**Kick-off: servo motor for packaging and handling machines**

Our drives business needs a matching permanent magnet servo motor, with shaft position feedback, for builders of small packaging and handling machines. They mount it themselves and replace it on site, often in a hurry. A wrongly connected or leaking motor comes back to us. Plan for 12,000 a year.

**Performance**
- 2.7 N m at standstill, 11.3 N m peak, 6,000 rpm.
- Type rating 1,300 W, by our convention standstill torque at 4,500 rpm.
- Belt pull of 300 N at the middle of the shaft end, with 20,000 hours of bearing life.
- Absolute position over 4,096 turns, also if the shaft moves while the drive is off. Aim for ten years without attention.

**Interfaces**
- Centring spigot 50 j6, 2.5 mm high; four M6 screws on a 95 mm circle, put in from behind.
- Plain shaft end 14 k6 x 30 mm, with an M5 centre hole.
- The drive runs on 400 V three-phase; its bus can reach 700 V. It gives 5.3 A rms lasting and 24 A rms for moments, and reads a winding temperature sensor.
- Power cable 12 to 13 mm, feedback cable 8.8 to 9.5 mm. Both arrive with unsealed plugs fitted, the largest 17 mm wide.

**Limits**
- At most 95 mm wide, 125 mm high and 275 mm long behind the mounting face; at most 5 kg.
- IP65, 40 °C surroundings, no fan. It is bolted to a metal machine plate.
- A version with a holding brake will follow in the same outside length.

We are an electric motor maker. Our winding shop has coil inserters but no needle winders, and the assembly line does no hand soldering.

**Design reasoning**

**What the brief comes down to**

The shaft carries 11.3 N m and a 300 N side pull. The winding must hold 2.7 N m without a fan. Electronics and a seal sit close to hot copper, and cables with plugs on them must enter a sealed box.

**Getting the torque between four screws**

1. *A long, thin, direct-drive motor.* The M6 screw heads need 11 mm spot faces, which on the 95 mm circle leave 84 mm across the diagonals. With 3 mm walls a stator could reach only 78 mm, so a wide, short motor is out even though 95 mm of width is allowed. I take a 73 mm housing bore and an 80 mm stack. A gearbox would shrink the motor but add play, and 6,000 rpm at the output would need a still faster rotor.

2. *Eighteen slots, six poles, nine drawn-in coils.* Coils wound on single teeth have shorter heads, but they suit needle winders, which we lack. Each coil has 30 turns of two 0.63 mm wires; three in series make a phase. I estimate 0.40 N m per ampere of crest current cold and 0.36 hot. The drive's 5.3 A rms is 7.5 A crest, and 7.5 x 0.36 = 2.7 N m.

3. *Voltage leaves room for speed.* At 6,000 rpm the line voltage crest is 0.40 x 2/3 x √3 x 628 = 290 V, against 565 V from a 400 V supply.

4. *Surface magnets under glass tape.* Twenty-four NdFeB arcs are glued to a laminated core between locating pips. They weigh 173 g and pull outward with 0.173 x 628² x 0.0185 = 1,260 N in all. Spread round the rotor, that puts about 11 MPa in the band, which is little for glass tape. The running gap is 0.45 mm. Each of four magnet rings is turned 5° from the last to reduce cogging.

**Heat with no fan**

5. *An extruded aluminium housing around the stack.* A phase has 90 turns of 0.286 m: about 0.72 Ω cold and 1.0 Ω hot. Loss at standstill is 3 x 5.3² x 1.0 = 84 W. The sides offer roughly 0.075 m², so at 10 W/m²K air alone would need about 110 K. The machine's plate must therefore take part of the heat.
   - A cast barrel would need draft: 0.5° over 136 mm costs 1.2 mm a side, where the wall at the corner recesses is only 3 mm. An extrusion has none.
   - The stator is 0.01 to 0.13 mm tight when cold. The housing grows away from it when hot, so retaining compound backs up the fit.

**Carrying a belt**

6. *Fixed bearing in front, sliding bearing behind.* The bearing centres are 166 mm apart and the pull acts 32 mm ahead of the front one. The front bearing takes 300 x 198 / 166 = 358 N, the rear 58 N. With 90 N of spring preload the front 6203 sees an equivalent of about 390 N; (9,500 / 390)³ million turns is about 40,000 h at 6,000 rpm. The rear 6201 slides against a wave spring as the housing warms. An O-ring in its seat resists creep of the outer ring.

7. *A C45 shaft.* At the root of the 14 mm end, bending is 300 x 15 / 269 = 17 MPa and peak torsion 21 MPa, about 40 MPa combined. The 16.2 mm circlip groove sees 18 and 14 MPa; tripled for its notch, that is about 90 MPa combined, against some 250 MPa endurance for C45. A belt bends the shaft by roughly 0.01 mm at the rotor, far less than the running gap.

8. *Four M4 tie screws hold the ends to the housing.* At 2 kN each, friction holds about 4 x 2,000 x 0.12 x 0.038 = 36 N m, against 11.3. The wall outside each screw bore is only 1.5 mm, so the extrusion's straightness matters.

**Knowing the position beside a hot winding**

9. *A resolver.* An optical encoder gives finer steps, but its electronics would sit round the hot shaft. The resolver is iron and copper, and the counter's board stands clear behind the shaft on 23 mm spacers. Three cycles a turn match the three pole pairs, so one cycle serves commutation.

10. *A counter with a lithium cell.* A geared turn counter needs no cell but adds wearing parts. Counting quadrants gives 12 steps a turn; 4,096 turns make 49,152, which fits in 16 bits. At 12 µA, the 0.9 Ah of a 25 mm cell would last 8.6 years. That falls short of ten years, so I take the 33.5 mm size with 1.3 Ah: ten years use 1.05 Ah and leave 0.25 Ah for what heat costs the cell. The cell sits behind a cover with three screws.

11. *Room for the brake.* Between the winding's links and the rear bearing seat, about 24 mm is kept for it. For now a guard tube there keeps the winding leads off the shaft. The braked version needs a rear casting without that tube.

**Cables that arrive with plugs on**

12. *A hood over panel connectors.* Sealed round connectors would fit the height, but the cables' plugs are plain, so the enclosure must do the sealing. The 30.4 x 18 mm window passes the 17 mm plug on its side. Keyed, latching connectors prevent wrong connection, and the earth pin stands 2 mm longer than the others.

13. *One slit rubber grommet for both cables.* Two interlocking clamps press it 1 mm into a tapered seat, which squeezes it onto the jackets. Uncut membranes keep an unused entry shut. The rubber alone can't keep a pull from the pins, so a steel saddle sits under the same two screws, and each cable is tied down to it. Two cable ties come with every motor, so a replacement on site has fresh ones.

14. *Seals elsewhere.* An FKM lip seal runs on a hardened 16 mm track at 5 m/s. O-rings of 1.5 mm cord seal the three spigots: squeezed 23% at flange and rear housing, 17% at the cover, which must come off by hand.

**How the pieces are made**

- Flange, rear housing, cover, hood and cable clamps: die cast A380, which 12,000 a year supports. They need draft and cored-out thick places. Bearing seats and spigots are turned; earth contact faces stay unpainted.
- Stator housing: 6063-T6, extruded, sawn and bored.
- Stator and rotor sheets: stamped from 0.5 mm M400-50A strip and bonded.
- Shaft: turned, knurled under the core, keyway milled, seal track hardened, seats ground.
- Insulation: PET laminate, cut and formed. Terminal carrier: moulded PA6-GF30 V0.
- Cable saddle: punched and bent from 1.5 mm stainless sheet.
- Bought: bearings, shaft seal, O-rings, magnets, resolver, cell, connectors, cable ties and screws.

**Assembly and service**

1. Bond the stack, line the slots, draw in coils and wedges, lace and tape, slip the sleeve over the rear head, and varnish. Drop it into the warmed housing.
2. Build the rotor, cure the band, then magnetise and balance it.
3. Fit the front bearing and its cap in the flange, then the rotor, shim, circlip and seal.
4. Join rotor and stator on a jig that holds the shaft in line; the magnets would otherwise pull it aside.
5. Bring the leads past the guard tube and out through the roof with crimped pins only, then close the rear housing.
6. Fit and set the resolver, then board and cell.
7. Click the pins into their connectors over the roof. Fit carrier, earth lug, cover, hood, grommet, clamps and saddle.

The cell is changed with the drive's feedback supply on and its power stage off, so the count survives.

**Check against the brief**

- 2.7 and 11.3 N m: to be tested; the torque constant is an estimate. At 5.3 A it leaves nothing for seal drag; if torque falls short, the stack must grow.
- 6,000 rpm: the no-load voltage leaves margin; torque at speed to be tested.
- 1,300 W: 2.7 x 471 = 1,272 W, so met only as a rounded type rating. Lasting torque falls with speed.
- 300 N and 20,000 h: met for bearing fatigue at about 40,000 h; grease life when hot may be shorter, so it is to be worked out from the bearings' temperature and tested.
- 4,096 turns: counter range met; counting with the drive off to be tested.
- Ten years: not shown. With the drive always off the cell's capacity gives 12.4 years, less what the cell loses to heat; that loss is to be tested. Above 0.25 Ah, about 1.9% a year, the counter must draw less.
- Spigot 50 j6: met, 49.995 to 50.011 mm. A lower limit of 49.993 mm would be easier to turn but misses j6 by 0.002 mm, so I accept the cost of closer turning.
- Shaft 14 k6: met, 14.001 to 14.012 mm. Screw circle, shaft length and centre hole: met, 95 mm, 30 mm and M5; the corner recesses let the M6 screws in from behind.
- Size: met, 82 wide, 110.3 high and 260 mm behind the face, where the cable saddle ends.
- 5 kg: estimated at 4.5 kg; to be weighed.
- Cables and plugs: met in size; the 17 mm plug has only about 0.7 mm to spare at the inner end of the window, which narrows by its draft and is painted.
- Winding sensor: met, with a thermistor on its own connector, though it feels only one coil's head. At standstill another phase can take 7.5² x 1.0 = 56 of the 84 W unseen; this stays open until each phase has a sensor.
- No hand soldering on the line: met for the leads, which get there with crimped pins; the board must arrive with its three sockets already soldered.
- IP65 and cable grip: to be tested. The rubber seals the jackets, and the ties on the saddle must keep a pull from the pins.
- 40 °C without a fan: to be tested on a real plate; this is the main thermal risk. Air alone would put the housing near 150 °C, so the smallest plate allowed must first be worked out and agreed with the buyer.
- 700 V bus: to be tested. The taped rear winding head passes only about 0.65 mm from the rear housing's spigot. A sleeve of the 0.2 mm slot laminate parts them, which leaves about 0.4 mm for closing the housing.
- Brake: length reserved; the brake itself is not yet chosen.

design.py (build123d, millimetres) builds the pieces and their assembly, and ends with product, the parts list, where each made piece names the folder of its shop programs. Its other words: bodies: what moves as one, the first standing still; joins: how the copies of a body hold; joints: a tree, each at 0 in the pose drawn; cables: drawn only; order: each copy with the way it comes from, and how far; show: about six seconds of the product at work; in_place: wound, tied or threaded where it sits; yearly: how many are made in a year; spec: the ratings, loads, sizes and flows of such a product; drives: what moves each axis; tools: tool points with their payload; tolerances: datums, sizes and fits that matter, by piece. Part 1 of 2:

FILE: design.py
"""Permanent magnet servo motor, frame 041, with multi-turn resolver and terminal box."""
from math import cos, degrees, radians, sin, tan

from build123d import *


# Round pieces have z along the shaft, pointing to the rear, and y up. A name that ends in _AT is a
# distance behind the mounting face; one that ends in _S a distance behind the rear housing's joint face.

FLANGE, FLANGE_T, FLANGE_R = 82, 8, 7
AXIS_HEIGHT = FLANGE / 2
BOLT_CIRCLE, BOLT_HOLE, SPOT_FACE_D, SPOT_FACE_DEPTH = 95, 6.6, 11, 0.3
PILOT_D, PILOT_H = 50, 2.5
SEAL = (16, 30, 7)  # DIN 3760 bore, outside, width
SEAL_AT = 1  # behind the shaft's shoulder, so that a hub meets only the shaft
SEAL_LIP_D, SEAL_LIP_T, RELIEF_D = 27, 1.5, 35
FRONT_BEARING = (17, 40, 12, 24.4)  # 6203: bore, outside, width, over the inner ring
FRONT_BEARING_AT, SEAL_TRACK_END = 11, 8
FRONT_BEARING_END = FRONT_BEARING_AT + FRONT_BEARING[2]
BEARING_CAP = (35.4, 59, 2)  # clamps the outer ring: bore, outside, thickness
BEARING_NIP, BEARING_CAP_CIRCLE, BEARING_CAP_ANGLES, HUB_BOSS_D = 0.2, 49, (45, 135, 225, 315), 7
FRONT_HUB_END = FRONT_BEARING_END - BEARING_NIP
FRONT_HUB_D, FLANGE_WEB, FLANGE_RIM_D = 47, 4.5, 65
FLANGE_RIBS, RIB_T = 8, 2.5
PILOT_GROOVE = (35.5, 43.5, 5)  # cores out the hub's root: inside, outside, floor
SHAFT_CLIP = (16.2, 1, 1.1)  # DIN 471 17: groove diameter, clip, groove width
SHIM = (17.1, 24, 0.3)  # DIN 988, chosen in steps of 0.05 to fill the gap between circlip and inner ring
SHAFT_CLIP_AT = FRONT_BEARING_AT - SHIM[2] - SHAFT_CLIP[1]

# ---- Spigots with O-rings on flange, rear housing and cover
SPIGOT_L, SPIGOT_PLAY = 6, 0.04
CORD, GROOVE_W, GROOVE_DEPTH, GROOVE_LAND = 1.5, 2.1, 1.15, 2
COVER_PLAY, COVER_GROOVE_DEPTH = 0.25, 1.25  # the cover comes off for the cell: it can't wedge, and its ring is squeezed less
LEAD_IN = 0.5

# ---- Stator housing
BODY_W, TOP_FLAT, SIDE_FLAT, RECESS_R, EDGE_R = 80, 53, 54, 4, 1
HOUSING_L = 136
FRONT_BORE, STATOR_BORE = 72, 73
TIE_X, TIE_Y, TIE_HOLE, TIE_L = 36, 22.5, 4.5, 150
TIE_BORE = 5  # as extruded, with room for the profile's twist
VOID_X, VOID_Y, VOID_D = 21, 35.5, 5.5  # these keep the extrusion's walls even
LABEL = (60, 30, 0.2)

# ---- Stator: 18 slots, six poles
SHEET_T, STACK_L, STACK_AT = 0.5, 80, 46
SHEETS = round(STACK_L / SHEET_T)
SHRINK_FIT = 0.1
SLOTS, COIL_SPAN, STATOR_TURN = 18, 3, 38
SLOT_PITCH = 360 / SLOTS
AIR_BORE, TOOTH_W, SLOT_MOUTH, SLOT_SHOULDER, SLOT_CENTRE, SLOT_CORNER = 41.4, 3.7, 2, 21.6, 28, 0.3
VARNISH = 0.02
LINER_T, LINER_LEG, LINER_CUFF = 0.2, 5.7, 3  # its legs reach the radius under the tooth tips
WEDGE_T, WEDGE_R, WEDGE_LEG = 0.35, 0.25, 3  # a U inside the liner, whose legs it laps
TURNS, STRANDS, WIRE_D = 30, 2, 0.63
COIL_STRAIGHT, COIL_NECK, COIL_CHIN, COIL_HEAD = 3.2, 6, 7.5, 15.5  # heights over the stack's end
COIL_W, COIL_OUTER, COIL_INNER, COIL_R = 4.1, 31.4, 24.4, 1.6
PAPER_T, PAPER_TOP, PAPER_FROM, PAPER_ARC = 0.2, 16.5, 0.48, 42  # between two heads; it starts at this share of the inner one
LACING_T, LACING_W, LACING_INSIDE_R = 0.2, 1.5, 23.2
HEAD_D, TAPE_T, TAPE_W = 64.6, 0.25, 19  # the heads are pressed to this size, laced and taped; where bare, they keep 3 mm from earthed metal
VARNISH_RIM = 0.3
THERMISTOR = (3, 8, 2)

# ---- Rotor
SHAFT_D, SHAFT_L = 14.01, 30  # plain end 14 k6 x 30, centre hole DIN 332 M5
CENTRE_THREAD, CENTRE_DRILL = 12.5, 17
COLLAR_D, CORE_BORE, NECK_D = 23, 20, 17
BEARING_FIT, SHAFT_EDGE = 0.01, 0.3
CORE_FIT, KNURL_DEPTH = 0.01, 0.15  # the core seat has a straight knurl whose crests rise to 20.2; it is drawn plain
CORE_D, MAGNET_T, MAGNET_ARC, POLES, MAGNET_RINGS, MAGNET_SKEW = 34, 3, 50, 6, 4, 5
MAGNET_D, MAGNET_L, MAGNET_EDGE = CORE_D + 2 * MAGNET_T, STACK_L / MAGNET_RINGS, 0.2
PIP_W, PIP_H, PIP_R = 2.7, 0.8, 0.3  # on the rotor sheets, between the magnets
BAND_T, BOND_LINE, DISC_D, DISC_T = 0.25, 0.1, 37, 5
SLEEVE_BORE, SLEEVE_EDGE = 12.05, 0.2  # between the rear bearing and the resolver
KEY_W, KEY_L, KEY_SEAT, KEY_HUB = 3, 8, 1.8, 1.4  # DIN 6885 A 3 x 3, with its depths in shaft and hub
NUT_WASHER = (8.4, 18, 2)  # DIN 6796
NUT_D, NUT_PITCH, NUT_H, NUT_AF = 8, 1, 6.5, 13  # DIN 934
NUT_RELIEF_D, NUT_RELIEF_W = 6.4, 2

# ---- Rear housing
REAR_AT = FLANGE_T + HOUSING_L
LUG_T, REAR_L, REAR_DRAFT, CORE_DRAFT = 8, 89, 0.5, 1
CROSS_W, CROSS_TOP, CROSS_SIDE = 80.6, 53.8, 36.4  # at the joint face: width, top flat, side flat
CROSS_KNEE, CROSS_FOOT, CROSS_R = 32.5, 33, 5  # the recess's slope: its height at the top arm, its width at the side arm
BRAKE_ROOM_D, FEEDBACK_ROOM_D, COVER_BORE, ROOM_DRAFT = 67, 67, 68, 0.6
REAR_BEARING = (12, 32, 10, 18.4)  # 6201
REAR_HUB_D, REAR_HUB_S, REAR_BEARING_S, WEB_S, WEB_T, WEB_HOLE = 41, 31, 34, 46, 4, 25
GUARD_S, GUARD_BORE = 4, 34.4  # the hub runs forward as a tube that keeps the leads off the shaft and leads the bearing in
CREEP_RING_S = REAR_BEARING_S + REAR_BEARING[2] / 2  # an O-ring keeps the sliding outer ring from turning
WAVE_SPRING = (25, 31.7, 0.4, 2.2)  # bore, outside, strip, height as drawn
RESOLVER_S = WEB_S + WEB_T
RESOLVER_D, RESOLVER_FLANGE, RESOLVER_BODY_D, RESOLVER_L = 37, 4, 34, 16  # size 15
RESOLVER_BORE, RESOLVER_ROTOR_D, RESOLVER_GAP = 9.52, 21, 0.3
PAD_S = RESOLVER_S + RESOLVER_FLANGE
SLEEVE_S, KEY_S, NUT_S = REAR_BEARING_S + REAR_BEARING[2], RESOLVER_S + 7, RESOLVER_S + RESOLVER_L + NUT_WASHER[2]
SLEEVE_L = RESOLVER_S - SLEEVE_S
RESOLVER_RING_D, BOSS_D = 44, 8
CLAMP_CIRCLE, CLAMP_ANGLES = 45, (0, 120, 240)
CLAMP_D, CLAMP_T, CLAMP_FLAT = 10.4, 1.5, 3.9
CLAMP_HEEL_D, CLAMP_RELIEF = 49, 0.3  # each clamp bridges from its heel to the resolver's flange, with the screw between
SPACER_CIRCLE, SPACER_ANGLES, SPACER_L, SPACER_AF, SPACER_STUD = 52, (30, 150, 210, 330), 23, 5.5, 6
SHAFT_END_S = NUT_S + NUT_H + 1
WELL = ((11, 9.5), (22, 22), (22, 71.5), (13.5, 78), (13.5, 84.5))  # half of the well in the roof: x, _S
WELL_FLOOR_R, WELL_DEPTH, WELL_DRAFT = 36.5, 9, 3
BELLY = ((22.5, 11), (22.5, 75), (15.5, 78.5), (15.5, 85))  # half of the well in the belly: x, _S
JOINT_POCKETS, REAR_POCKET = ((VOID_X, VOID_Y, VOID_D), (14, 37.4, 3.4), (37, 15, 3.4)), (18, 35.5, 4.5)  # x, y, diameter
POCKET_DEPTH = 8
WEB_WINDOW = (30.6, 4.4, 10, 9)  # radius, width, from and through what angle
LEAD_WINDOW_W, LEAD_WINDOWS_S = 32, ((22, 43), (56, 67))
PRY_X, PRY_W, PRY_DEPTH = 37, 8, 1.5  # a notch under each side of the cover, for a screwdriver
M3_HOLE, M3_THREAD, M3_DRILL = 3.4, 7, 8.5  # clearance hole; depths of a blind thread and of its drill

# ---- Rear cover
COVER_T, COVER_W, COVER_H, COVER_TOP, COVER_SIDE = 3, 80, 81.4, 52.8, 35.4
CAP_D, CAP_H, CAP_R, CAP_DRAFT = 67.6, 7, 2, 2
CAP_RING_D, CAP_RING_DEPTH, CAP_DIMPLE_D = 18.5, 0.4, 2
CAP_ROOM_D, CAP_WALL = 61.5, 2.4
COVER_CIRCLE, COVER_ANGLES = 79, (22, 116, 240)

# ---- Feedback board and cell
BOARD_D, BOARD_T, BOARD_FLAT, BOARD_HOLE = 61, 1.6, 22, 3.2
BOARD_S = PAD_S + SPACER_L
BOARD_TOP_S = BOARD_S + BOARD_T
CELL_D, CELL_L, CELL_SHIFT = 14.5, 33.5, 0.5  # size 14335; it sits this much above its clamp's middle, to clear the cover
CELL_PAD, CELL_LIFT = (10, 20, 3), 2  # foam, squeezed to this under the cell
CELL_HEIGHT = CELL_LIFT + CELL_D / 2
STRAP_T, STRAP_W, STRAP_SLOPE, STRAP_R, STRAP_END = 0.5, 7, 50, 1, 3.6
STRAP_X, STRAP_Y = SPACER_CIRCLE / 2 * cos(radians(SPACER_ANGLES[3])), SPACER_CIRCLE / 2 * sin(radians(SPACER_ANGLES[3]))
WAY_PITCH, SOCKET_DEPTH, SOCKET_SHIFT, SOCKET_H, SOCKET_FLOOR, PLUG_TOP = 1.25, 4.25, 0.375, 4.05, 1.2, 7.3  # JST GH, top entry
SOCKETS = {"Feedback": (10, -6, 10, 0), "Resolver": (6, 9.5, 10, 0), "Cell": (2, 21, 0, 90)}  # ways, x, y, turn

# ---- Terminal box; ROOF and HOOD_FOOT are over the shaft's axis, the hood's own heights over its foot
ROOF = FLANGE / 2
GASKET_T, GASKET_GAP, GASKET_W = 1.6, 1.25, 3
HOOD_FOOT = ROOF + GASKET_GAP
HOOD_W, HOOD_H, HOOD_FRONT_S, HOOD_REAR_S, HOOD_CORNER_R = 54.5, 27, 6, 93, 4.5
LEDGE_H, NOTCH_H = 12.8, 8.8
CROWN_W, CROWN_NOSE_W, CROWN_CUT, CROWN_R = 48.5, 26, 12, 3
NOTCH_X, NOTCH_S, ENTRY_FLANGE_T = 19, 77, 5
FLARE_S, FLARE_ANGLE, FLARE_R = 83.5, 55, 4  # where the neck blends out into the entry flange
HOOD_WALL, HOOD_DRAFT = 2.5, 1
ROOM = (*WELL[:3], (16, 76), (16, 84.5))  # half of the room under the hood: x, _S
ROOM_R, FOOT_D = 2, 6.6
HOOD_SCREW_X, HOOD_SCREWS_S = 23, (12.5, 81.5)
GASKET_QUARTER = ((16, 9.5), (16, 15.2), (22, 22))  # of its inside: x, _S; both ends are alike, so the hood seals either way round
ENTRY_T, ENTRY_SCREW_X, ENTRY_DROP = 3, 23, 1
ENTRIES = ((-10, 10), (8, 14))  # x and diameter: feedback cable, power cable
SPLIT_W, SPLIT_GAP, TONGUE_EDGE, TONGUE_STEP_X, POST_TOP, TIP_CUT = 30, 0.6, 5, 4.5, 4.1, 3.3
WINDOW, WINDOW_R = (30.4, 18), 3.4  # the power plug, as wide as its connector, passes it on its side
SEAT_MOUTH, SEAT_MOUTH_R, SEAT_DEPTH, SEAL_PROUD = (36.5, 21), 6.5, 6, 1  # the entry seal's tapered seat, and what the cable clamps press in
CABLE_BORES, MEMBRANE = (8.2, 11.4), 0.8  # for jackets of 8.8 to 9.5 and 12 to 13
SADDLE_W, SADDLE_L, SADDLE_T, SADDLE_R = 54, 17, 1.5, 1.5  # bent sheet behind the cable clamps, with its inside radius
SADDLE_TOP, SADDLE_DROP, SADDLE_EAR_X = 4.5, 8, 18  # its reach over and under the entry screws, and where its ears start
SADDLE_SLOTS, SADDLE_SLOT, SADDLE_SLOT_AT = (-16.5, -3.5, 0, 16), (6, 2), 10  # a pair beside each cable, for ties 4.8 wide
CARRIER = ((19.5, 20), (19.5, 54), (8.5, 58), (8.5, 70), (-19.5, 70), (-19.5, 20))  # x, _S
CARRIER_T, CARRIER_R, CARRIER_LEG, CARRIER_LEGS = 2, 3, WELL_DEPTH - 0.1, ((18.4, 24, 51), (-18.4, 24, 66))  # legs: x, from, to
CARRIER_SCREW_X, CARRIER_SCREW_S = 9, 48
# Bought housings with two rows of crimped pins: pins in a row, pitch, pin, width, depth, length; x, _S, turn
CONNECTORS = {"Power": (2, 7.5, 3, 17, 17, 22, 4, 32.5, 0), "Thermistor": (2, 3, 0.64, 6.85, 6.85, 17, -12, 32.5, -90),
              "Feedback": (5, 3, 0.64, 15.85, 6.85, 17, -5, 61.5, 0)}
CONNECTOR_OVER, CELL_DEPTH, PIN_L, EARTH_LEAD, EARTH_POLE = 9, 8, 5, 2, 3  # the power connector's earth pin is longer than the others
EAR_W, EAR_T, EAR_OUT, EAR_BARB, COLLAR_OUT, COLLAR_T = 4, 0.8, 1.7, 0.5, 3, 1.2  # the snap ears and the collar that grip the carrier
LATCH_W, LATCH_OUT, CUT_OUT_PLAY = 3, 1.4, 0.1
EARTH_X, EARTH_S, EARTH_BOSS_D, EARTH_TURN, LUG_THICK, LUG_REACH, WASHER_T = 6, 80, 10, 42, 0.8, 13, 0.5

# ---- Limits: under and over the size as drawn
PILOT_LIMITS = [-0.005, 0.011]  # ISO 286 50 j6
SHAFT_LIMITS = [-0.009, 0.002]  # ISO 286 14 k6
SHEET_LIMITS = [-0.06, 0.03]  # of the stator sheet's rim, which is tight in the housing's H7 bore at both of them

ON_FLOOR = (Align.CENTER, Align.CENTER, Align.MIN)
HANGING = (Align.CENTER, Align.CENTER, Align.MAX)


# ---------------------------------------------------------------- shared outlines
def polar(radius, angle):
    return radius * cos(radians(angle)), radius * sin(radians(angle))


def on_circle(diameter, angles):
    return [polar(diameter / 2, angle) for angle in angles]


def four(x, y):
    return [(x, y), (-x, y), (-x, -y), (x, -y)]


def rounded_outline(corners):
    """A polygon through corners (x, y, radius)."""
    with BuildSketch() as sketch:
        Polygon(*[c[:2] for c in corners], align=None)
        for x, y, radius in corners:
            if radius:
                fillet(sketch.vertices().sort_by_distance((x, y, 0))[0], radius)
    return sketch.face()


def both_sides(half):
    return [*half, *[(-x, y, r) for x, y, r in reversed(half)]]


def all_quarters(quarter):
    upper = both_sides(quarter)
    return [*upper, *[(-x, -y, r) for x, y, r in upper]]


def half_section(points):
    """The face to revolve about z, from points (diameter, z)."""
    with BuildSketch(Plane.XZ) as sketch:
        Polygon(*[(d / 2, z) for d, z in points], align=None)
    return sketch.sketch


def body_corners(width=BODY_W, top=TOP_FLAT, height=FLANGE):
    """The body's section: a square with a recess at each corner, for the mounting screws."""
    return all_quarters([(width / 2, SIDE_FLAT / 2, EDGE_R), (top / 2, SIDE_FLAT / 2, RECESS_R), (top / 2, height / 2, EDGE_R)])


def cross_outline(width, height, top, side):
    """The rear section, whose deeper recesses clear the tie screws."""
    shrink = (CROSS_TOP - top) / 2
    return rounded_outline(all_quarters([(width / 2, side / 2, 1.5), (CROSS_FOOT - shrink, side / 2, CROSS_R),
                                         (top / 2, CROSS_KNEE, CROSS_R), (top / 2, height / 2, 1.5)]))


def room_corners(points=ROOM):
    """The room under the hood, seen from above, with y toward the shaft end."""
    return both_sides([(x, -s, ROOM_R) for x, s in reversed(points)])


def spigot_points(bore, root, way, play=SPIGOT_PLAY, depth=GROOVE_DEPTH):
    """A spigot's outside with its O-ring groove, from its root to its tip."""
    d, floor = bore - play, bore - 2 * depth
    steps = [(d, 0), (d, GROOVE_LAND), (floor, GROOVE_LAND), (floor, GROOVE_LAND + GROOVE_W), (d, GROOVE_LAND + GROOVE_W),
             (d, SPIGOT_L - LEAD_IN), (d - 2 * LEAD_IN, SPIGOT_L)]
    return [(dia, root + way * z) for dia, z in steps]


def cover_spigot_points():
    return spigot_points(COVER_BORE, 0, -1, COVER_PLAY, COVER_GROOVE_DEPTH)


def drilled(diameter, thread, drill):
    """A blind tapped hole with its core drill, going down from z = 0."""
    core = diameter - {3: 0.5, 4: 0.7, 5: 0.8}[diameter]
    with BuildPart() as hole:
        revolve(half_section([(0, 0), (diameter, 0), (diameter, -thread), (core, -thread), (core, -drill), (0, -drill - core / 2 / tan(radians(70)))]), Axis.Z)
    return hole.part


def slot_side(inset, x):
    """Half the width of a stator slot at x; the teeth have parallel sides."""
    lean = radians(SLOT_PITCH / 2)
    return x * tan(lean) - (TOOTH_W / 2 + inset) / cos(lean)


def slot_radius(inset=0.0):
    return SLOT_CENTRE * sin(radians(SLOT_PITCH / 2)) - TOOTH_W / 2 - inset


def slot_tangent(inset):
    x, y = polar(slot_radius(inset), 90 + SLOT_PITCH / 2)
    return SLOT_CENTRE + x, y


def slot_outline(inset, start):
    """A slot's room from x = start to its round bottom."""
    (x, y), half = slot_tangent(inset), slot_side(inset, start)
    with BuildSketch() as sketch:
        with BuildLine():
            Polyline((x, y), (start, half), (start, -half), (x, -y))
            ThreePointArc((x, -y), (SLOT_CENTRE + slot_radius(inset), 0), (x, y))
        make_face()
    return sketch.face()


def coil_path(angle):
    """The middle of a coil's head, which winds inward from its first slot to its second."""
    return polar(COIL_OUTER + (COIL_INNER - COIL_OUTER) * angle / (COIL_SPAN * SLOT_PITCH), angle)


def head_arc():
    return Edge.make_three_point_arc(*(coil_path(k * COIL_SPAN * SLOT_PITCH / 2) for k in range(3)))


def poles(name):
    """The pins of a connector about its middle, column by column."""
    columns, pitch = CONNECTORS[name][:2]
    return [((k - (columns - 1) / 2) * pitch, row * pitch / 2) for k in range(columns) for row in (-1, 1)]


def hood_screw_places():
    return [(side * HOOD_SCREW_X, s) for s in HOOD_SCREWS_S for side in (-1, 1)]


# ---------------------------------------------------------------- housing pieces
def flange_bore_points():
    """Seal seat and bearing seat, from the front."""
    seat, lip = FRONT_BEARING[1], SEAL_AT + SEAL[2]
    return [(SEAL[1] + 2 * LEAD_IN, -PILOT_H), (SEAL[1], -PILOT_H + 2 * LEAD_IN), (SEAL[1], lip), (SEAL_LIP_D, lip),
            (SEAL_LIP_D, lip + SEAL_LIP_T), (RELIEF_D, lip + SEAL_LIP_T), (RELIEF_D, FRONT_BEARING_AT), (seat, FRONT_BEARING_AT),
            (seat, FRONT_HUB_END - LEAD_IN), (seat + 2 * LEAD_IN, FRONT_HUB_END)]


def bearing_cap_holes():
    return on_circle(BEARING_CAP_CIRCLE, BEARING_CAP_ANGLES)


def pilot_groove():
    inside, outside, floor = PILOT_GROOVE
    with BuildPart() as groove:
        revolve(half_section([(inside - 0.8, -PILOT_H - 1), (outside + 0.8, -PILOT_H - 1), (outside, floor), (inside, floor)]), Axis.Z)
        fillet(groove.edges().group_by(Axis.Z)[-1].filter_by(GeomType.CIRCLE), 1.2)
    return groove.part


def flange_casting():
    rim_end = FLANGE_T + SPIGOT_L
    with BuildPart() as flange:
        with BuildSketch():
            RectangleRounded(FLANGE, FLANGE, FLANGE_R)
        extrude(amount=FLANGE_T, taper=CORE_DRAFT)
        revolve(half_section([(0, -PILOT_H), (PILOT_D - 2 * LEAD_IN, -PILOT_H), (PILOT_D, LEAD_IN - PILOT_H), (PILOT_D, 0), (0, 0)]), Axis.Z)
        revolve(half_section([(0, FLANGE_T), *spigot_points(FRONT_BORE, FLANGE_T, 1), (0, rim_end)]), Axis.Z)
        # cored out between rim and hub, with ribs
        revolve(half_section([(0, FLANGE_WEB), (FLANGE_RIM_D - 3, FLANGE_WEB), (FLANGE_RIM_D - 1, FLANGE_WEB + 1), (FLANGE_RIM_D, rim_end), (0, rim_end)]),
                Axis.Z, mode=Mode.SUBTRACT)
        revolve(half_section([(0, FLANGE_WEB), (FRONT_HUB_D + 3, FLANGE_WEB), (FRONT_HUB_D + 1, FLANGE_WEB + 1), (FRONT_HUB_D - 0.3, FRONT_HUB_END), (0, FRONT_HUB_END)]), Axis.Z)
        with BuildSketch(Plane.XY.offset(FLANGE_WEB)):
            with PolarLocations((FRONT_HUB_D + FLANGE_RIM_D) / 4, FLANGE_RIBS):
                Rectangle((FLANGE_RIM_D - FRONT_HUB_D) / 2 + 2.5, RIB_T + 0.5)
        extrude(amount=rim_end - FLANGE_WEB - 2, taper=3)
        # bosses for the bearing cap
        with BuildSketch(Plane.XY.offset(FRONT_HUB_END)):
            with Locations(*bearing_cap_holes()):
                Circle(HUB_BOSS_D / 2)
        extrude(amount=FLANGE_WEB - FRONT_HUB_END, taper=-CORE_DRAFT)
        add(pilot_groove(), mode=Mode.SUBTRACT)
    return flange.part


def make_flange():
    blind_m3 = drilled(3, M3_THREAD, M3_DRILL)
    with BuildPart() as flange:
        add(flange_casting())
        revolve(half_section([(0, -PILOT_H), *flange_bore_points(), (0, FRONT_HUB_END)]), Axis.Z, mode=Mode.SUBTRACT)
        with Locations((0, 0, FLANGE_T)):
            with PolarLocations(BOLT_CIRCLE / 2, 4, 45):
                CounterBoreHole(BOLT_HOLE / 2, SPOT_FACE_D / 2, SPOT_FACE_DEPTH)
        with Locations(*four(TIE_X, TIE_Y)):
            Hole(2)  # M4
        with Locations(*[(x, y, FRONT_HUB_END) for x, y in bearing_cap_holes()]):
            add(blind_m3, mode=Mode.SUBTRACT)
    return flange.part


def make_bearing_cap():
    """It bears on the outer ring, which stands proud of the hub."""
    with BuildPart() as cap:
        add(ring(*BEARING_CAP))
        with Locations(*bearing_cap_holes()):
            Hole(M3_HOLE / 2)
    return cap.part


def housing_bore_points():
    step = STACK_AT - FLANGE_T
    return [(FRONT_BORE + LEAD_IN * 2, 0), (FRONT_BORE, 1.2), (FRONT_BORE, step), (STATOR_BORE, step),
            (STATOR_BORE, HOUSING_L - 1.2), (STATOR_BORE + LEAD_IN * 2, HOUSING_L)]


def make_stator_housing():
    with BuildPart() as housing:
        with BuildSketch():
            add(rounded_outline(body_corners()))
            with Locations(*four(TIE_X, TIE_Y)):
                Circle(TIE_BORE / 2, mode=Mode.SUBTRACT)
            with Locations(*four(VOID_X, VOID_Y)):
                Circle(VOID_D / 2, mode=Mode.SUBTRACT)
        extrude(amount=HOUSING_L)
        revolve(half_section([(0, 0), *housing_bore_points(), (0, HOUSING_L)]), Axis.Z, mode=Mode.SUBTRACT)
    return housing.part


def roof_plane(height=ROOF):
    """A level plane in the rear housing, with y toward the shaft end."""
    return Plane(origin=(0, height, 0), x_dir=(1, 0, 0), z_dir=(0, 1, 0))


def well(corners):
    """What a side core takes out of an arm of the rear housing."""
    with BuildPart() as core:
        with BuildSketch(roof_plane()):
            add(rounded_outline(corners))
        extrude(amount=-WELL_DEPTH, taper=WELL_DRAFT)
        Cylinder(WELL_FLOOR_R, REAR_L, align=ON_FLOOR, mode=Mode.SUBTRACT)
    return core.part


def wells():
    """One under the hood, and one that keeps the belly's wall even."""
    return well(room_corners(WELL)), well(room_corners(BELLY)).rotate(Axis.Z, 180)


def web_windows():
    """They part the web from the side arms' thick corners."""
    radius, width, start, arc = WEB_WINDOW
    with BuildPart() as windows:
        with BuildSketch(Plane.XY.offset(WEB_S - 1)):
            for turn in (start, -start - arc, 180 + start, 180 - start - arc):
                SlotArc(Edge.make_three_point_arc(*(polar(radius, turn + k * arc / 2) for k in range(3))), width)
        extrude(amount=WEB_T + 2, taper=2)
    return windows.part


def corner_pockets():
    """They core out the arms' thick corners, from the joint face and from the rear face."""
    with BuildPart() as front:
        with BuildSketch():
            for x, y, diameter in JOINT_POCKETS:
                with Locations(*four(x, y)):
                    Circle(diameter / 2)
        extrude(amount=POCKET_DEPTH, taper=3)
    with BuildPart() as rear:
        with BuildSketch(Plane.XY.offset(REAR_L)):
            with Locations(*four(*REAR_POCKET[:2])[::3]):
                Circle(REAR_POCKET[2] / 2)
        extrude(amount=-POCKET_DEPTH, taper=3)
    return front.part, rear.part


def lead_windows():
    """The two openings through which the leads rise into the box."""
    with BuildPart() as windows:
        for front, rear in LEAD_WINDOWS_S:
            with BuildSketch(roof_plane()):
                with Locations((0, -(front + rear) / 2)):
                    RectangleRounded(LEAD_WINDOW_W, rear - front, 3)
            extrude(amount=-13, taper=WELL_DRAFT)
    return windows.part


def brake_room_points():
    slope = 2 * tan(radians(ROOM_DRAFT))
    floor = BRAKE_ROOM_D - slope * (WEB_S + SPIGOT_L)
    return [(0, -SPIGOT_L), (BRAKE_ROOM_D, -SPIGOT_L), (floor, WEB_S - 0.8), (floor - 1.6, WEB_S), (0, WEB_S)]


def feedback_room_points():
    floor = FEEDBACK_ROOM_D - 2 * tan(radians(ROOM_DRAFT)) * (REAR_L - RESOLVER_S)
    return [(0, RESOLVER_S), (floor - 1.6, RESOLVER_S), (floor, RESOLVER_S + 0.8), (FEEDBACK_ROOM_D, REAR_L), (0, REAR_L)]


def rear_bore_points():
    """Bearing seat, the web's hole, the resolver's recess and the relief under its clamps, from the front."""
    seat, relief = REAR_BEARING[1], PAD_S - CLAMP_RELIEF
    return [(seat + 2 * LEAD_IN, REAR_HUB_S), (seat, REAR_HUB_S + LEAD_IN), (seat, WEB_S), (WEB_HOLE, WEB_S), (WEB_HOLE, RESOLVER_S),
            (RESOLVER_D, RESOLVER_S), (RESOLVER_D, relief - 0.3), (RESOLVER_D + 0.6, relief), (CLAMP_HEEL_D - 2 * CLAMP_RELIEF, relief), (CLAMP_HEEL_D, PAD_S)]


def creep_groove_points():
    seat, root, start = REAR_BEARING[1], REAR_BEARING[1] + 2 * GROOVE_DEPTH, CREEP_RING_S - GROOVE_W / 2
    return [(seat - 1, start), (root, start), (root, start + GROOVE_W), (seat - 1, start + GROOVE_W)]


def cover_bore_points():
    floor = REAR_L - SPIGOT_L - 1
    return [(COVER_BORE - 3, floor), (COVER_BORE, floor), (COVER_BORE, REAR_L - 1.2), (COVER_BORE + 2 * LEAD_IN, REAR_L)]


def rear_housing_skin():
    with BuildPart() as skin:
        extrude(cross_outline(CROSS_W, FLANGE + 8, CROSS_TOP, CROSS_SIDE), REAR_L, taper=REAR_DRAFT)
        extrude(rounded_outline(body_corners(CROSS_W + 0.2, CROSS_TOP + 0.2, FLANGE + 8)), LUG_T, taper=REAR_DRAFT)
        Box(2 * FLANGE, FLANGE, REAR_L, align=ON_FLOOR, mode=Mode.INTERSECT)
    return skin.part


def web_holes():
    return on_circle(CLAMP_CIRCLE, CLAMP_ANGLES) + on_circle(SPACER_CIRCLE, SPACER_ANGLES)


def roof_holes():
    return hood_screw_places() + [(side * CARRIER_SCREW_X, CARRIER_SCREW_S) for side in (-1, 1)]


def rear_housing_casting():
    cored, windows = [*wells(), *corner_pockets()], [lead_windows(), web_windows()]
    with BuildPart() as housing:
        add(rear_housing_skin())
        revolve(half_section([(0, 0), *spigot_points(STATOR_BORE, 0, -1), (0, -SPIGOT_L)]), Axis.Z)
        # wells in the top and bottom arms, and bosses for the terminal carrier and the earth screw
        add(cored, mode=Mode.SUBTRACT)
        with BuildSketch(roof_plane()):
            with Locations((-CARRIER_SCREW_X, -CARRIER_SCREW_S), (CARRIER_SCREW_X, -CARRIER_SCREW_S)):
                Circle(BOSS_D / 2 - 0.25)
            with Locations((EARTH_X, -EARTH_S)):
                Circle(EARTH_BOSS_D / 2)
        extrude(amount=-WELL_DEPTH, taper=-WELL_DRAFT)
        # the empty brake room in front of the web, the feedback room behind it
        revolve(half_section(brake_room_points()), Axis.Z, mode=Mode.SUBTRACT)
        revolve(half_section(feedback_room_points()), Axis.Z, mode=Mode.SUBTRACT)
        add(windows, mode=Mode.SUBTRACT)
        with Locations(Pos(PRY_X, 0, REAR_L), Rot(0, 0, 180) * Pos(PRY_X, 0, REAR_L)):
            Box(PRY_W, PRY_W, PRY_DEPTH, align=(Align.MIN, Align.CENTER, Align.MAX), mode=Mode.SUBTRACT)
        # bearing hub with its guard tube and four ribs, resolver ring and bosses
        slope = 2 * tan(radians(CORE_DRAFT))
        mouth = GUARD_BORE + slope * (REAR_HUB_S - GUARD_S)
        revolve(half_section([(0, REAR_HUB_S), (GUARD_BORE, REAR_HUB_S), (mouth, GUARD_S + LEAD_IN), (mouth + 2 * LEAD_IN, GUARD_S),
                              (REAR_HUB_D - slope * (WEB_S - GUARD_S), GUARD_S), (REAR_HUB_D, WEB_S - 0.6), (REAR_HUB_D + 1.2, WEB_S), (0, WEB_S)]), Axis.Z)
        with BuildSketch(Plane.XY.offset(WEB_S)):
            with PolarLocations((REAR_HUB_D + BRAKE_ROOM_D) / 4, 4, 45):
                Rectangle((BRAKE_ROOM_D - REAR_HUB_D) / 2 + 3, RIB_T + 1)
        extrude(amount=-10, taper=3)
        with BuildSketch(Plane.XY.offset(RESOLVER_S)):
            Circle(RESOLVER_RING_D / 2)
        extrude(amount=RESOLVER_FLANGE, taper=3)
        with BuildSketch(Plane.XY.offset(RESOLVER_S)):
            with Locations(*web_holes()):
                Circle(BOSS_D / 2 + 0.5)
        extrude(amount=RESOLVER_FLANGE, taper=3)
    return housing.part


def make_rear_housing():
    blind_m3 = drilled(3, M3_THREAD, M3_DRILL)
    with BuildPart() as housing:
        add(rear_housing_casting())
        revolve(half_section([(0, REAR_HUB_S), *rear_bore_points(), (0, PAD_S)]), Axis.Z, mode=Mode.SUBTRACT)
        revolve(half_section(creep_groove_points()), Axis.Z, mode=Mode.SUBTRACT)
        revolve(half_section([*cover_bore_points(), (COVER_BORE - 3, REAR_L)]), Axis.Z, mode=Mode.SUBTRACT)
        with Locations(*four(TIE_X, TIE_Y)):
            Cylinder(TIE_HOLE / 2, LUG_T, align=ON_FLOOR, mode=Mode.SUBTRACT)
        with Locations(*[(x, y, WEB_S) for x, y in web_holes()]):
            Cylinder(1.5, PAD_S - WEB_S, align=ON_FLOOR, mode=Mode.SUBTRACT)
        with Locations(*[(x, y, REAR_L) for x, y in on_circle(COVER_CIRCLE, COVER_ANGLES)]):
            add(blind_m3, mode=Mode.SUBTRACT)
        with Locations(roof_plane()):
            with Locations(*[(x, -s) for x, s in roof_holes()]):
                add(blind_m3, mode=Mode.SUBTRACT)
            with Locations((EARTH_X, -EARTH_S)):
                Cylinder(2, 10, align=HANGING, mode=Mode.SUBTRACT)  # M4 for the earth screw
    return housing.part


def cap_room_points():
    top = COVER_T + CAP_H - CAP_WALL
    return [(0, -SPIGOT_L), (CAP_ROOM_D + 1, -SPIGOT_L), (CAP_ROOM_D, top - 1.5), (CAP_ROOM_D - 3, top), (0, top)]


def make_rear_cover():
    top = COVER_T + CAP_H
    with BuildPart() as cover:
        with BuildSketch(Plane.XY.offset(COVER_T)):
            Circle(CAP_D / 2)
        extrude(amount=CAP_H, taper=CAP_DRAFT)
        fillet(cover.edges().group_by(Axis.Z)[-1], CAP_R)
        extrude(cross_outline(COVER_W, COVER_H, COVER_TOP, COVER_SIDE), COVER_T, taper=CAP_DRAFT)
        fillet(cover.faces().filter_by(Plane.XY).filter_by_position(Axis.Z, COVER_T - 0.1, COVER_T + 0.1)[0].edges(), 0.6)
        revolve(half_section([(0, 0), *cover_spigot_points(), (0, -SPIGOT_L)]), Axis.Z)
        revolve(half_section(cap_room_points()), Axis.Z, mode=Mode.SUBTRACT)
        floor = top - CAP_RING_DEPTH
        revolve(half_section([(0, top), (CAP_RING_D, top), (CAP_RING_D - 0.6, floor), (CAP_DIMPLE_D, floor), (0, floor - 0.4)]), Axis.Z, mode=Mode.SUBTRACT)
        with Locations(*on_circle(COVER_CIRCLE, COVER_ANGLES)):
            Hole(M3_HOLE / 2)
    return cover.part


# ---------------------------------------------------------------- terminal box (z up, y toward the shaft end)
def entry_plane(s=HOOD_REAR_S):
    """An upright plane in the hood at the middle of its entry flange, facing the rear."""
    return Plane(origin=(0, -s, HOOD_H / 2), x_dir=(1, 0, 0), z_dir=(0, -1, 0))


def hood_room():
    with BuildPart() as room:
        extrude(rounded_outline(room_corners()), HOOD_H - HOOD_WALL, taper=1.5)
        fillet(room.edges().group_by(Axis.Z)[-1], 1)
    return room.part


def seal_seat():
    """The taper that the entry seal fills, from its narrow end at z = 0."""
    with BuildPart() as seat:
        with BuildSketch():
            RectangleRounded(*WINDOW, WINDOW_R)
        with BuildSketch(Plane.XY.offset(SEAT_DEPTH)):
            RectangleRounded(*SEAT_MOUTH, SEAT_MOUTH_R)
        loft(ruled=True)
    return seat.part


def hood_window():
    """The window that the plugs pass through, behind the entry seal's seat."""
    seat, floor = seal_seat(), entry_plane(HOOD_REAR_S - SEAT_DEPTH) * Pos(0, -ENTRY_DROP)
    with BuildPart() as window:
        with BuildSketch(floor):
            RectangleRounded(*WINDOW, WINDOW_R)
        extrude(amount=-4, taper=2)
        add(floor * seat)
    return window.part


def hood_screw_holes():
    """Cored from below, so they widen downward."""
    with BuildPart() as holes:
        for (x, s), seat in zip(hood_screw_places(), (LEDGE_H, LEDGE_H, NOTCH_H, NOTCH_H)):
            with BuildSketch(Plane.XY.offset(seat)):
                with Locations((x, -s)):
                    Circle(M3_HOLE / 2)
            extrude(amount=-seat - GASKET_GAP, taper=-1.5)
    return holes.part


def entry_flange_back():
    """The entry flange's front face, which leans by the draft."""
    return Plane(origin=(0, ENTRY_FLANGE_T - HOOD_REAR_S, 0), x_dir=(1, 0, 0), z_dir=(0, -1, -tan(radians(HOOD_DRAFT))))


def entry_flange():
    with BuildPart() as flange:
        with BuildSketch(entry_plane(HOOD_REAR_S - ENTRY_FLANGE_T)):
            RectangleRounded(HOOD_W, HOOD_H, HOOD_CORNER_R)
        extrude(amount=ENTRY_FLANGE_T, taper=HOOD_DRAFT)
        split(bisect_by=entry_flange_back(), keep=Keep.TOP)
    return flange.part


def hood_casting():
    skirt = both_sides([(HOOD_W / 2, -HOOD_REAR_S, 0), (HOOD_W / 2, -HOOD_FRONT_S, HOOD_CORNER_R)])
    flare = NOTCH_X + (HOOD_REAR_S - FLARE_S) * tan(radians(FLARE_ANGLE))
    crown = both_sides([(flare, -HOOD_REAR_S - 10, 0), (flare, -HOOD_REAR_S, FLARE_R), (NOTCH_X, -FLARE_S, FLARE_R), (NOTCH_X, -NOTCH_S, 1.5),
                        (CROWN_W / 2, -NOTCH_S, 3.6), (CROWN_W / 2, -HOOD_FRONT_S - CROWN_CUT, 6), (CROWN_NOSE_W / 2, -HOOD_FRONT_S - 0.4, 5)])
    with BuildPart() as hood:
        with BuildSketch(Plane.XY.offset(NOTCH_H)):
            add(rounded_outline(crown))
        extrude(amount=HOOD_H - NOTCH_H, taper=HOOD_DRAFT)
        fillet(hood.edges().group_by(Axis.Z)[-1], CROWN_R)
        extrude(rounded_outline(skirt), NOTCH_H, taper=HOOD_DRAFT)
        with BuildSketch(Plane.XY.offset(NOTCH_H)):
            add(rounded_outline(skirt))
            offset(amount=-NOTCH_H * tan(radians(HOOD_DRAFT)))
            with Locations((0, -NOTCH_S + 4)):
                Rectangle(2 * HOOD_W, HOOD_W, align=(Align.CENTER, Align.MAX), mode=Mode.SUBTRACT)
        extrude(amount=LEDGE_H - NOTCH_H, taper=HOOD_DRAFT)
        split(bisect_by=entry_flange_back(), keep=Keep.BOTTOM)
        add(entry_flange())
        # feet that limit the gasket's squeeze; they are faced, and earth the hood on the bare roof
        with Locations(*[(x, -s) for x, s in hood_screw_places()]):
            Cylinder(FOOT_D / 2, GASKET_GAP, align=HANGING)
        add(hood_screw_holes(), mode=Mode.SUBTRACT)
        add(hood_room(), mode=Mode.SUBTRACT)
        add(hood_window(), mode=Mode.SUBTRACT)
    return hood.part


def make_hood():
    with BuildPart() as hood:
        add(hood_casting())
        with Locations(entry_plane()):
            with Locations((-ENTRY_SCREW_X, 0), (ENTRY_SCREW_X, 0)):
                Cylinder(2, HOOD_REAR_S - FLARE_S, align=HANGING, mode=Mode.SUBTRACT)  # M4
    return hood.part


def entry_openings():
    """The two cable openings with the slit between them, about the openings' middle height."""
    (left, left_d), (right, right_d) = ENTRIES
    with BuildSketch() as sketch:
        for x, diameter in ENTRIES:
            with Locations((x, 0)):
                Circle(diameter / 2)
        with Locations((left, 0)):
            Rectangle(TONGUE_STEP_X - left, TONGUE_EDGE, align=(Align.MIN, Align.MIN))
        with Locations((left + left_d / 2, 0)):
            Rectangle(right - right_d / 2 - left - left_d / 2, POST_TOP, align=(Align.MIN, Align.MIN), mode=Mode.SUBTRACT)
    return sketch.sketch


def clamp_layers(way):
    """The plate and the tongue of the upper (way 1) or lower (way -1) cable clamp; each tongue fills the other plate's notch."""
    openings, own_edge = entry_openings(), (0, way * (HOOD_H / 2 - 1), 0)
    beyond = (Align.CENTER, Align.MAX if way > 0 else Align.MIN)
    with BuildSketch() as plate:
        RectangleRounded(HOOD_W, HOOD_H, HOOD_CORNER_R)
        with Locations((0, -ENTRY_DROP)):
            add(openings, mode=Mode.SUBTRACT)
            for x, diameter in ENTRIES:
                with Locations((x, 0)):
                    Rectangle(diameter, HOOD_H, align=beyond, mode=Mode.SUBTRACT)
    with BuildSketch() as tongue:
        Rectangle(SPLIT_W - 2 * SPLIT_GAP, HOOD_H)
        with Locations((0, -ENTRY_DROP)):
            add(openings, mode=Mode.SUBTRACT)
            with Locations(*[(side * SPLIT_W / 2, way * TIP_CUT) for side in (-1, 1)]):
                Rectangle(SPLIT_W / 3, HOOD_H, align=beyond, mode=Mode.SUBTRACT)
    return [layer.faces().sort_by_distance(own_edge)[0] for layer in (plate, tongue)]


def cable_clamp(way):
    plate, tongue = clamp_layers(way)
    with BuildPart() as clamp:
        extrude(plate, ENTRY_T, dir=(0, 0, -way))
        extrude(tongue, ENTRY_T, dir=(0, 0, way))
        with Locations((-ENTRY_SCREW_X, 0), (ENTRY_SCREW_X, 0)):
            Hole(TIE_HOLE / 2)
    return clamp.part


def make_upper_cable_clamp():
    return cable_clamp(1)


def make_lower_cable_clamp():
    return cable_clamp(-1)


def make_cable_saddle():
    """Each cable is tied down to its shelf. z = 0 is its face on the cable clamps, y = 0 the height of the entry screws."""
    with BuildPart() as saddle:
        with BuildSketch(Plane.YZ):
            add(rounded_outline([(SADDLE_TOP, 0, 0), (SADDLE_TOP, SADDLE_T, 0), (-SADDLE_DROP, SADDLE_T, SADDLE_R), (-SADDLE_DROP, SADDLE_L, 0),
                                 (-SADDLE_DROP - SADDLE_T, SADDLE_L, 0), (-SADDLE_DROP - SADDLE_T, 0, SADDLE_R + SADDLE_T)]))
        extrude(amount=SADDLE_W / 2, both=True)
        fillet(saddle.edges().filter_by(Axis.Y).group_by(Axis.Z)[-1], 2)
        # the cables pass between the two ears
        Box(2 * SADDLE_EAR_X, 4 * SADDLE_DROP, SADDLE_T + SADDLE_R, align=ON_FLOOR, mode=Mode.SUBTRACT)
        with BuildSketch(Plane.XZ.offset(SADDLE_DROP)):
            with Locations(*[(x, SADDLE_SLOT_AT) for x in SADDLE_SLOTS]):
                SlotOverall(*SADDLE_SLOT, rotation=90)
        extrude(amount=2 * SADDLE_T, both=True, mode=Mode.SUBTRACT)
        with Locations((-ENTRY_SCREW_X, 0), (ENTRY_SCREW_X, 0)):
            Hole(TIE_HOLE / 2)
    return saddle.part


def make_entry_seal():
    """A grommet that the cable clamps wedge into the hood, and so onto the cables' jackets.
    Membranes shut it until they are cut out; a knife slit from each bore to the edge lets it over a cable with plugs"""
    with BuildPart() as seal:
        add(seal_seat())
        extrude(seal.faces().sort_by(Axis.Z)[-1], SEAL_PROUD)
        for (x, _), bore in zip(ENTRIES, CABLE_BORES):
            with Locations((x, 0, MEMBRANE)):
                Cylinder(bore / 2, SEAT_DEPTH + SEAL_PROUD, align=ON_FLOOR, mode=Mode.SUBTRACT)
    return seal.part


def gasket_outlines():
    half = [*GASKET_QUARTER, *[(x, sum(HOOD_SCREWS_S) - s) for x, s in reversed(GASKET_QUARTER)]]
    inside = rounded_outline(room_corners(half))
    with BuildSketch() as outside:
        add(inside)
        offset(amount=GASKET_W)
    return outside.face(), inside


def make_hood_gasket():
    outside, inside = gasket_outlines()
    with BuildPart() as gasket:  # bonded to the hood
        with BuildSketch():
            add(outside)
            add(inside, mode=Mode.SUBTRACT)
        extrude(amount=GASKET_T)
    return gasket.part


def cut_out(name):
    """The hole in the carrier that a connector snaps into; the notch for its latch keys it."""
    width, depth = CONNECTORS[name][3:5]
    play = 2 * CUT_OUT_PLAY
    with BuildSketch() as hole:
        Rectangle(width + play, depth + play)
        Rectangle(width + 2 * EAR_OUT + play, EAR_W + play)
        with Locations((0, -depth / 2)):
            Rectangle(LATCH_W + play, 2 * LATCH_OUT + play)
    return hole.sketch


def make_terminal_carrier():
    """A plate for the three connectors, screwed to two bosses; its legs take a plug's push down to the well's floor."""
    holes = [Pos(x, -s) * Rot(0, 0, turn) * cut_out(name) for name, (*_, x, s, turn) in CONNECTORS.items()]
    with BuildPart() as carrier:
        extrude(rounded_outline([(x, -s, CARRIER_R) for x, s in CARRIER]), CARRIER_T, dir=(0, 0, 1))
        with BuildSketch():
            for x, front, rear in CARRIER_LEGS:
                with Locations((x, -(front + rear) / 2)):
                    RectangleRounded(0.9 * CARRIER_T, rear - front, 0.5)
        extrude(amount=-CARRIER_LEG, taper=1)
        with BuildSketch():
            add(holes)
        extrude(amount=CARRIER_T, mode=Mode.SUBTRACT)
        with Locations((-CARRIER_SCREW_X, -CARRIER_SCREW_S), (CARRIER_SCREW_X, -CARRIER_SCREW_S)):
            Hole(M3_HOLE / 2)
    return carrier.part

def connector(name):
    """A panel housing with a cell for each pin, two snap ears over a collar, and the catch for its plug's latch.
    z = 0 is the top of the carrier; the wires leave at the bottom."""
    _, pitch, pin, width, depth, length = CONNECTORS[name][:6]
    side, floor, cell = width / 2, CONNECTOR_OVER - CELL_DEPTH, 0.85 * pitch
    out, root = side + EAR_OUT, CONNECTOR_OVER - 1.5
    with BuildPart() as housing:
        with Locations((0, 0, CONNECTOR_OVER)):
            Box(width, depth, length, align=HANGING)
        with BuildSketch(Plane.XY.offset(floor)) as cells:
            with Locations(*poles(name)):
                Rectangle(cell, cell)
            chamfer(cells.vertices().group_by(Axis.X)[0], cell / 4)  # keys the plug
        extrude(amount=CELL_DEPTH, mode=Mode.SUBTRACT)
        for k, (x, y) in enumerate(poles(name)):
            with Locations((x, y, floor)):
                Cylinder(pin / 2, PIN_L + EARTH_LEAD * (name == "Power" and k == EARTH_POLE), align=ON_FLOOR)
        with Locations((0, 0, -CARRIER_T)):
            Box(width + 2 * COLLAR_OUT, EAR_W + 2, COLLAR_T, align=HANGING)
        with BuildSketch(Plane.XZ):
            Polygon((side, root - 1.5), (out - EAR_T, root - 2.5), (out - EAR_T, 0.4 - CARRIER_T), (out, 0.4 - CARRIER_T), (out, 0), (out + EAR_BARB, 0),
                    (out + EAR_BARB, 0.6), (out, root - 2.5), (side, root), align=None)
            mirror(about=Plane.YZ)
        extrude(amount=EAR_W / 2, both=True)
        with BuildSketch(Plane.YZ):
            Polygon((-depth / 2, root), (-depth / 2 - LATCH_OUT, root - 2.5), (-depth / 2, root - 2.5), align=None)
        extrude(amount=LATCH_W / 2, both=True)
    return housing.part


def make_earth_lug():
    """Ring terminal DIN 46234 4-2.5."""
    with BuildPart() as lug:
        with BuildSketch():
            Circle(4)
            Rectangle(4, LUG_REACH - 4, align=(Align.CENTER, Align.MIN))
            Circle(2.15, mode=Mode.SUBTRACT)
        extrude(amount=LUG_THICK)
        with BuildSketch(Plane.XZ.offset(-LUG_REACH)):
            with Locations((0, 2.1)):
                Circle(2)
                Circle(1.15, mode=Mode.SUBTRACT)
        extrude(amount=6)
    return lug.part


def make_rating_label():
    with BuildPart() as label:
        with BuildSketch():
            RectangleRounded(*LABEL[:2], 2)
        extrude(amount=LABEL[2])
    return label.part


# ---------------------------------------------------------------- stator
def slot_punch():
    """A slot with its mouth, as corners (x, y, radius); the mouth runs into the bore."""
    bottom, start = SLOT_CENTRE + slot_radius(), AIR_BORE / 2 - 1
    half = [(bottom, slot_side(0, bottom), slot_radius()), (SLOT_SHOULDER, slot_side(0, SLOT_SHOULDER), SLOT_CORNER),
            (SLOT_SHOULDER, SLOT_MOUTH / 2, SLOT_CORNER), (start, SLOT_MOUTH / 2, SLOT_CORNER)]
    return [*half, *[(x, -y, r) for x, y, r in reversed(half)]]


def make_stator_sheet():
    with BuildSketch() as slot:
        add(slot_outline(0, SLOT_SHOULDER))
        with Locations((SLOT_SHOULDER, 0)):
            Rectangle(4, SLOT_MOUTH)
        fillet(slot.vertices().filter_by_position(Axis.X, SLOT_SHOULDER - 0.01, SLOT_SHOULDER + 0.01), SLOT_CORNER)
    with BuildPart() as sheet:
        with BuildSketch():
            Circle((STATOR_BORE + SHRINK_FIT) / 2)
            Circle(AIR_BORE / 2, mode=Mode.SUBTRACT)
            with PolarLocations(0, SLOTS):
                add(slot.sketch, mode=Mode.SUBTRACT)
        extrude(amount=SHEET_T)
    return sheet.part


def make_slot_liner():
    """z = 0 is the stack's front face; the liner stands out at both ends."""
    inset = VARNISH + LINER_T / 2
    (x, y), (along, across) = slot_tangent(inset), polar(LINER_LEG, SLOT_PITCH / 2)
    with BuildPart() as liner:
        with BuildSketch(Plane.XY.offset(-LINER_CUFF)):
            with BuildLine():
                Line((x - along, y - across), (x, y))
                ThreePointArc((x, y), (SLOT_CENTRE + slot_radius(inset), 0), (x, -y))
                Line((x, -y), (x - along, across - y))
            trace(line_width=LINER_T)
        extrude(amount=STACK_L + 2 * LINER_CUFF, dir=(0, 0, 1))
    return liner.part


def wedge_corner():
    """Where the outsides of the wedge's back and of one leg would meet."""
    back = SLOT_SHOULDER + VARNISH
    return back, slot_side(2 * VARNISH + LINER_T, back)


def wedge_leg():
    """The length of a leg from that corner."""
    return WEDGE_LEG + (WEDGE_R + WEDGE_T) * tan(radians(45 - SLOT_PITCH / 4))


def wedge_section(grow=0.0):
    """grow thickens it toward the coil."""
    (x, y), thick, (along, across) = wedge_corner(), WEDGE_T + grow, polar(1, SLOT_PITCH / 2)
    tip = (x + (wedge_leg() + grow) * along, y + (wedge_leg() + grow) * across)
    half = [(x, y, WEDGE_R + WEDGE_T), (*tip, 0), (tip[0] + thick * across, tip[1] - thick * along, 0),
            (x + thick, slot_side(2 * VARNISH + LINER_T + thick, x + thick), WEDGE_R - grow)]
    return rounded_outline([*half, *[(u, -v, r) for u, v, r in reversed(half)]])


def make_slot_wedge():
    """z = 0 is the stack's front face; it is as long as the liner."""
    with BuildPart() as wedge:
        with BuildSketch(Plane.XY.offset(-LINER_CUFF)):
            add(wedge_section())
        extrude(amount=STACK_L + 2 * LINER_CUFF, dir=(0, 0, 1))
    return wedge.part


def make_coil():
    """All turns through two slots, three apart, as one solid"""
    span, inset, start = COIL_SPAN * SLOT_PITCH, 3 * VARNISH + LINER_T, SLOT_SHOULDER + 5 * VARNISH + WEDGE_T
    side, wedge = slot_outline(inset, start), wedge_section(2 * VARNISH)
    with BuildPart() as coil:
        for slot, neck in ((0, 2), (span, span - 2)):
            leg = side.rotate(Axis.Z, slot)
            extrude(Pos(0, 0, -COIL_STRAIGHT) * leg, STACK_L + 2 * COIL_STRAIGHT, dir=(0, 0, 1))
            for end, way in ((0, -1), (STACK_L, 1)):
                with BuildSketch(Plane.XY.offset(end + way * COIL_STRAIGHT)):
                    add(leg)
                with BuildSketch(Plane.XY.offset(end + way * COIL_NECK)) as post:
                    with Locations(coil_path(neck)):
                        Rectangle(COIL_W - 0.9, COIL_W + 0.5, rotation=neck + 14)
                loft(ruled=True)
                extrude(post.sketch, COIL_CHIN - COIL_NECK, dir=(0, 0, way))
            extrude(Pos(0, 0, -LINER_CUFF - VARNISH) * wedge.rotate(Axis.Z, slot), STACK_L + 2 * (LINER_CUFF + VARNISH), dir=(0, 0, 1), mode=Mode.SUBTRACT)
        for end, way in ((0, -1), (STACK_L, 1)):
            with BuildSketch(Plane.XY.offset(end + way * COIL_CHIN)):
                SlotArc(head_arc(), COIL_W)
            extrude(amount=COIL_HEAD - COIL_CHIN, dir=(0, 0, way))
            fillet(coil.edges().group_by(Axis.Z)[0 if way < 0 else -1], COIL_R)
        Cylinder(HEAD_D / 2, 3 * STACK_L, mode=Mode.INTERSECT)
    return coil.part


def paper_radius():
    return head_arc().radius + COIL_W / 2 + VARNISH


def make_phase_paper():
    """It parts the heads of two phases, and stands past them on every side; z is the axis of its curve."""
    with BuildPart() as paper:
        with BuildSketch(Plane.XZ):
            with Locations((paper_radius(), 0)):
                Rectangle(PAPER_T, PAPER_TOP - COIL_NECK, align=Align.MIN)
        revolve(axis=Axis.Z, revolution_arc=PAPER_ARC)
    return paper.part


def make_lacing():
    """A loop round each pair of heads and their phase paper, and the stitch from loop to loop"""
    inside, outside, high = LACING_INSIDE_R, HEAD_D / 2 + VARNISH, PAPER_TOP - COIL_NECK + 2 * VARNISH
    with BuildPart() as loop:
        with BuildSketch(Plane.XZ):
            with Locations(((inside + outside) / 2, 0)):
                RectangleRounded(outside - inside + 2 * LACING_T, high + 2 * LACING_T, 1 + LACING_T)
                RectangleRounded(outside - inside, high, 1, mode=Mode.SUBTRACT)
        revolve(axis=Axis.Z, revolution_arc=degrees(LACING_W / outside))
    with BuildPart() as lacing:
        with Locations((0, 0, -LACING_W / 2)):
            add(ring(2 * outside, 2 * (outside + LACING_T), LACING_W))
        with PolarLocations(0, SLOTS // 2, (SLOT_PITCH - degrees(LACING_W / outside)) / 2):
            add(loop.part)
    return lacing.part


def make_head_tape():
    bore = HEAD_D + 2 * (LACING_T + 2 * VARNISH)
    return ring(bore, bore + 2 * TAPE_T, TAPE_W)


def make_head_sleeve():
    """It parts the rear head from the rear housing's spigot; its ends butt, and the varnish closes the seam."""
    bore = HEAD_D + 2 * (LACING_T + TAPE_T + 3 * VARNISH)
    return ring(bore, bore + 2 * LINER_T, TAPE_W)


def make_winding_varnish():
    """It soaks the whole winding; drawn where it gathers, in the slots' mouths and round their ends"""
    inside, outside = AIR_BORE / 2 + 0.1, SLOT_SHOULDER
    with BuildPart() as varnish:
        with BuildSketch(Plane.XY.offset(-VARNISH - VARNISH_RIM / 2)):
            with PolarLocations((inside + outside) / 2, SLOTS):
                Rectangle(outside - inside, SLOT_MOUTH - 2 * VARNISH)
        extrude(amount=STACK_L + 2 * VARNISH + VARNISH_RIM)
        with Locations((0, 0, -VARNISH - VARNISH_RIM), (0, 0, STACK_L + VARNISH)):
            add(ring(AIR_BORE, 2 * outside - 0.2, VARNISH_RIM))
    return varnish.part


def make_thermistor():
    with BuildPart() as bead:
        with BuildSketch():
            SlotOverall(THERMISTOR[1], THERMISTOR[0], rotation=90)
        extrude(amount=THERMISTOR[2])
        fillet(bead.edges().group_by(Axis.Z)[-1], 0.8)
    return bead.part


# ---------------------------------------------------------------- rotor
def shaft_steps():
    """Diameters of the shaft, each with the place where it ends; z = 0 is the mounting face."""
    tail = REAR_AT + RESOLVER_S + RESOLVER_L
    return [(SHAFT_D, 0), (SEAL[0], SEAL_TRACK_END), (FRONT_BEARING[0] + BEARING_FIT, FRONT_BEARING_END),
            (COLLAR_D, STACK_AT - DISC_T), (CORE_BORE + CORE_FIT, STACK_AT + STACK_L + DISC_T + 1), (NECK_D, REAR_AT + REAR_BEARING_S),
            (REAR_BEARING[0] + BEARING_FIT, REAR_AT + RESOLVER_S - LEAD_IN), (RESOLVER_BORE - 0.02, tail - NUT_RELIEF_W), (NUT_D, REAR_AT + SHAFT_END_S)]


def shoulder(diameter, beside, z, way):
    """The corner of a step, chamfered if it stands over the step beside it; a low step is all chamfer."""
    if beside > diameter:
        return [(diameter, z)]
    if diameter - beside < 1.2:
        return [(diameter, z + way * LEAD_IN)]
    return [(diameter - 2 * SHAFT_EDGE, z), (diameter, z + way * SHAFT_EDGE)]


def shaft_points():
    """The shaft's outline (diameter, z), with a chamfer wherever something is pushed on."""
    points, start, steps = [], -SHAFT_L, shaft_steps()
    for k, (diameter, end) in enumerate(steps):
        before, after = steps[k - 1][0] if k else 0, steps[k + 1][0] if k + 1 < len(steps) else 0
        points += shoulder(diameter, before, start, 1) + shoulder(diameter, after, end, -1)[::-1]
        start = end
    return points


def shaft_grooves():
    """The circlip's groove and the thread's relief: root diameter, from, width."""
    return [(SHAFT_CLIP[0], SHAFT_CLIP_AT, SHAFT_CLIP[2]), (NUT_RELIEF_D, shaft_steps()[-2][1], NUT_RELIEF_W)]


def key_floor():
    """The keyway's floor, with z outward; the magnets and the resolver's zero are set from it."""
    return Plane(origin=(0, shaft_steps()[-2][0] / 2 - KEY_SEAT, REAR_AT + KEY_S), x_dir=(0, 0, 1), z_dir=(0, 1, 0))


def make_resolver_key():
    with BuildPart() as key:
        with BuildSketch():
            SlotOverall(KEY_L, KEY_W)
        extrude(amount=KEY_W)
        chamfer(key.edges().group_by(Axis.Z)[-1], 0.2)
    return key.part
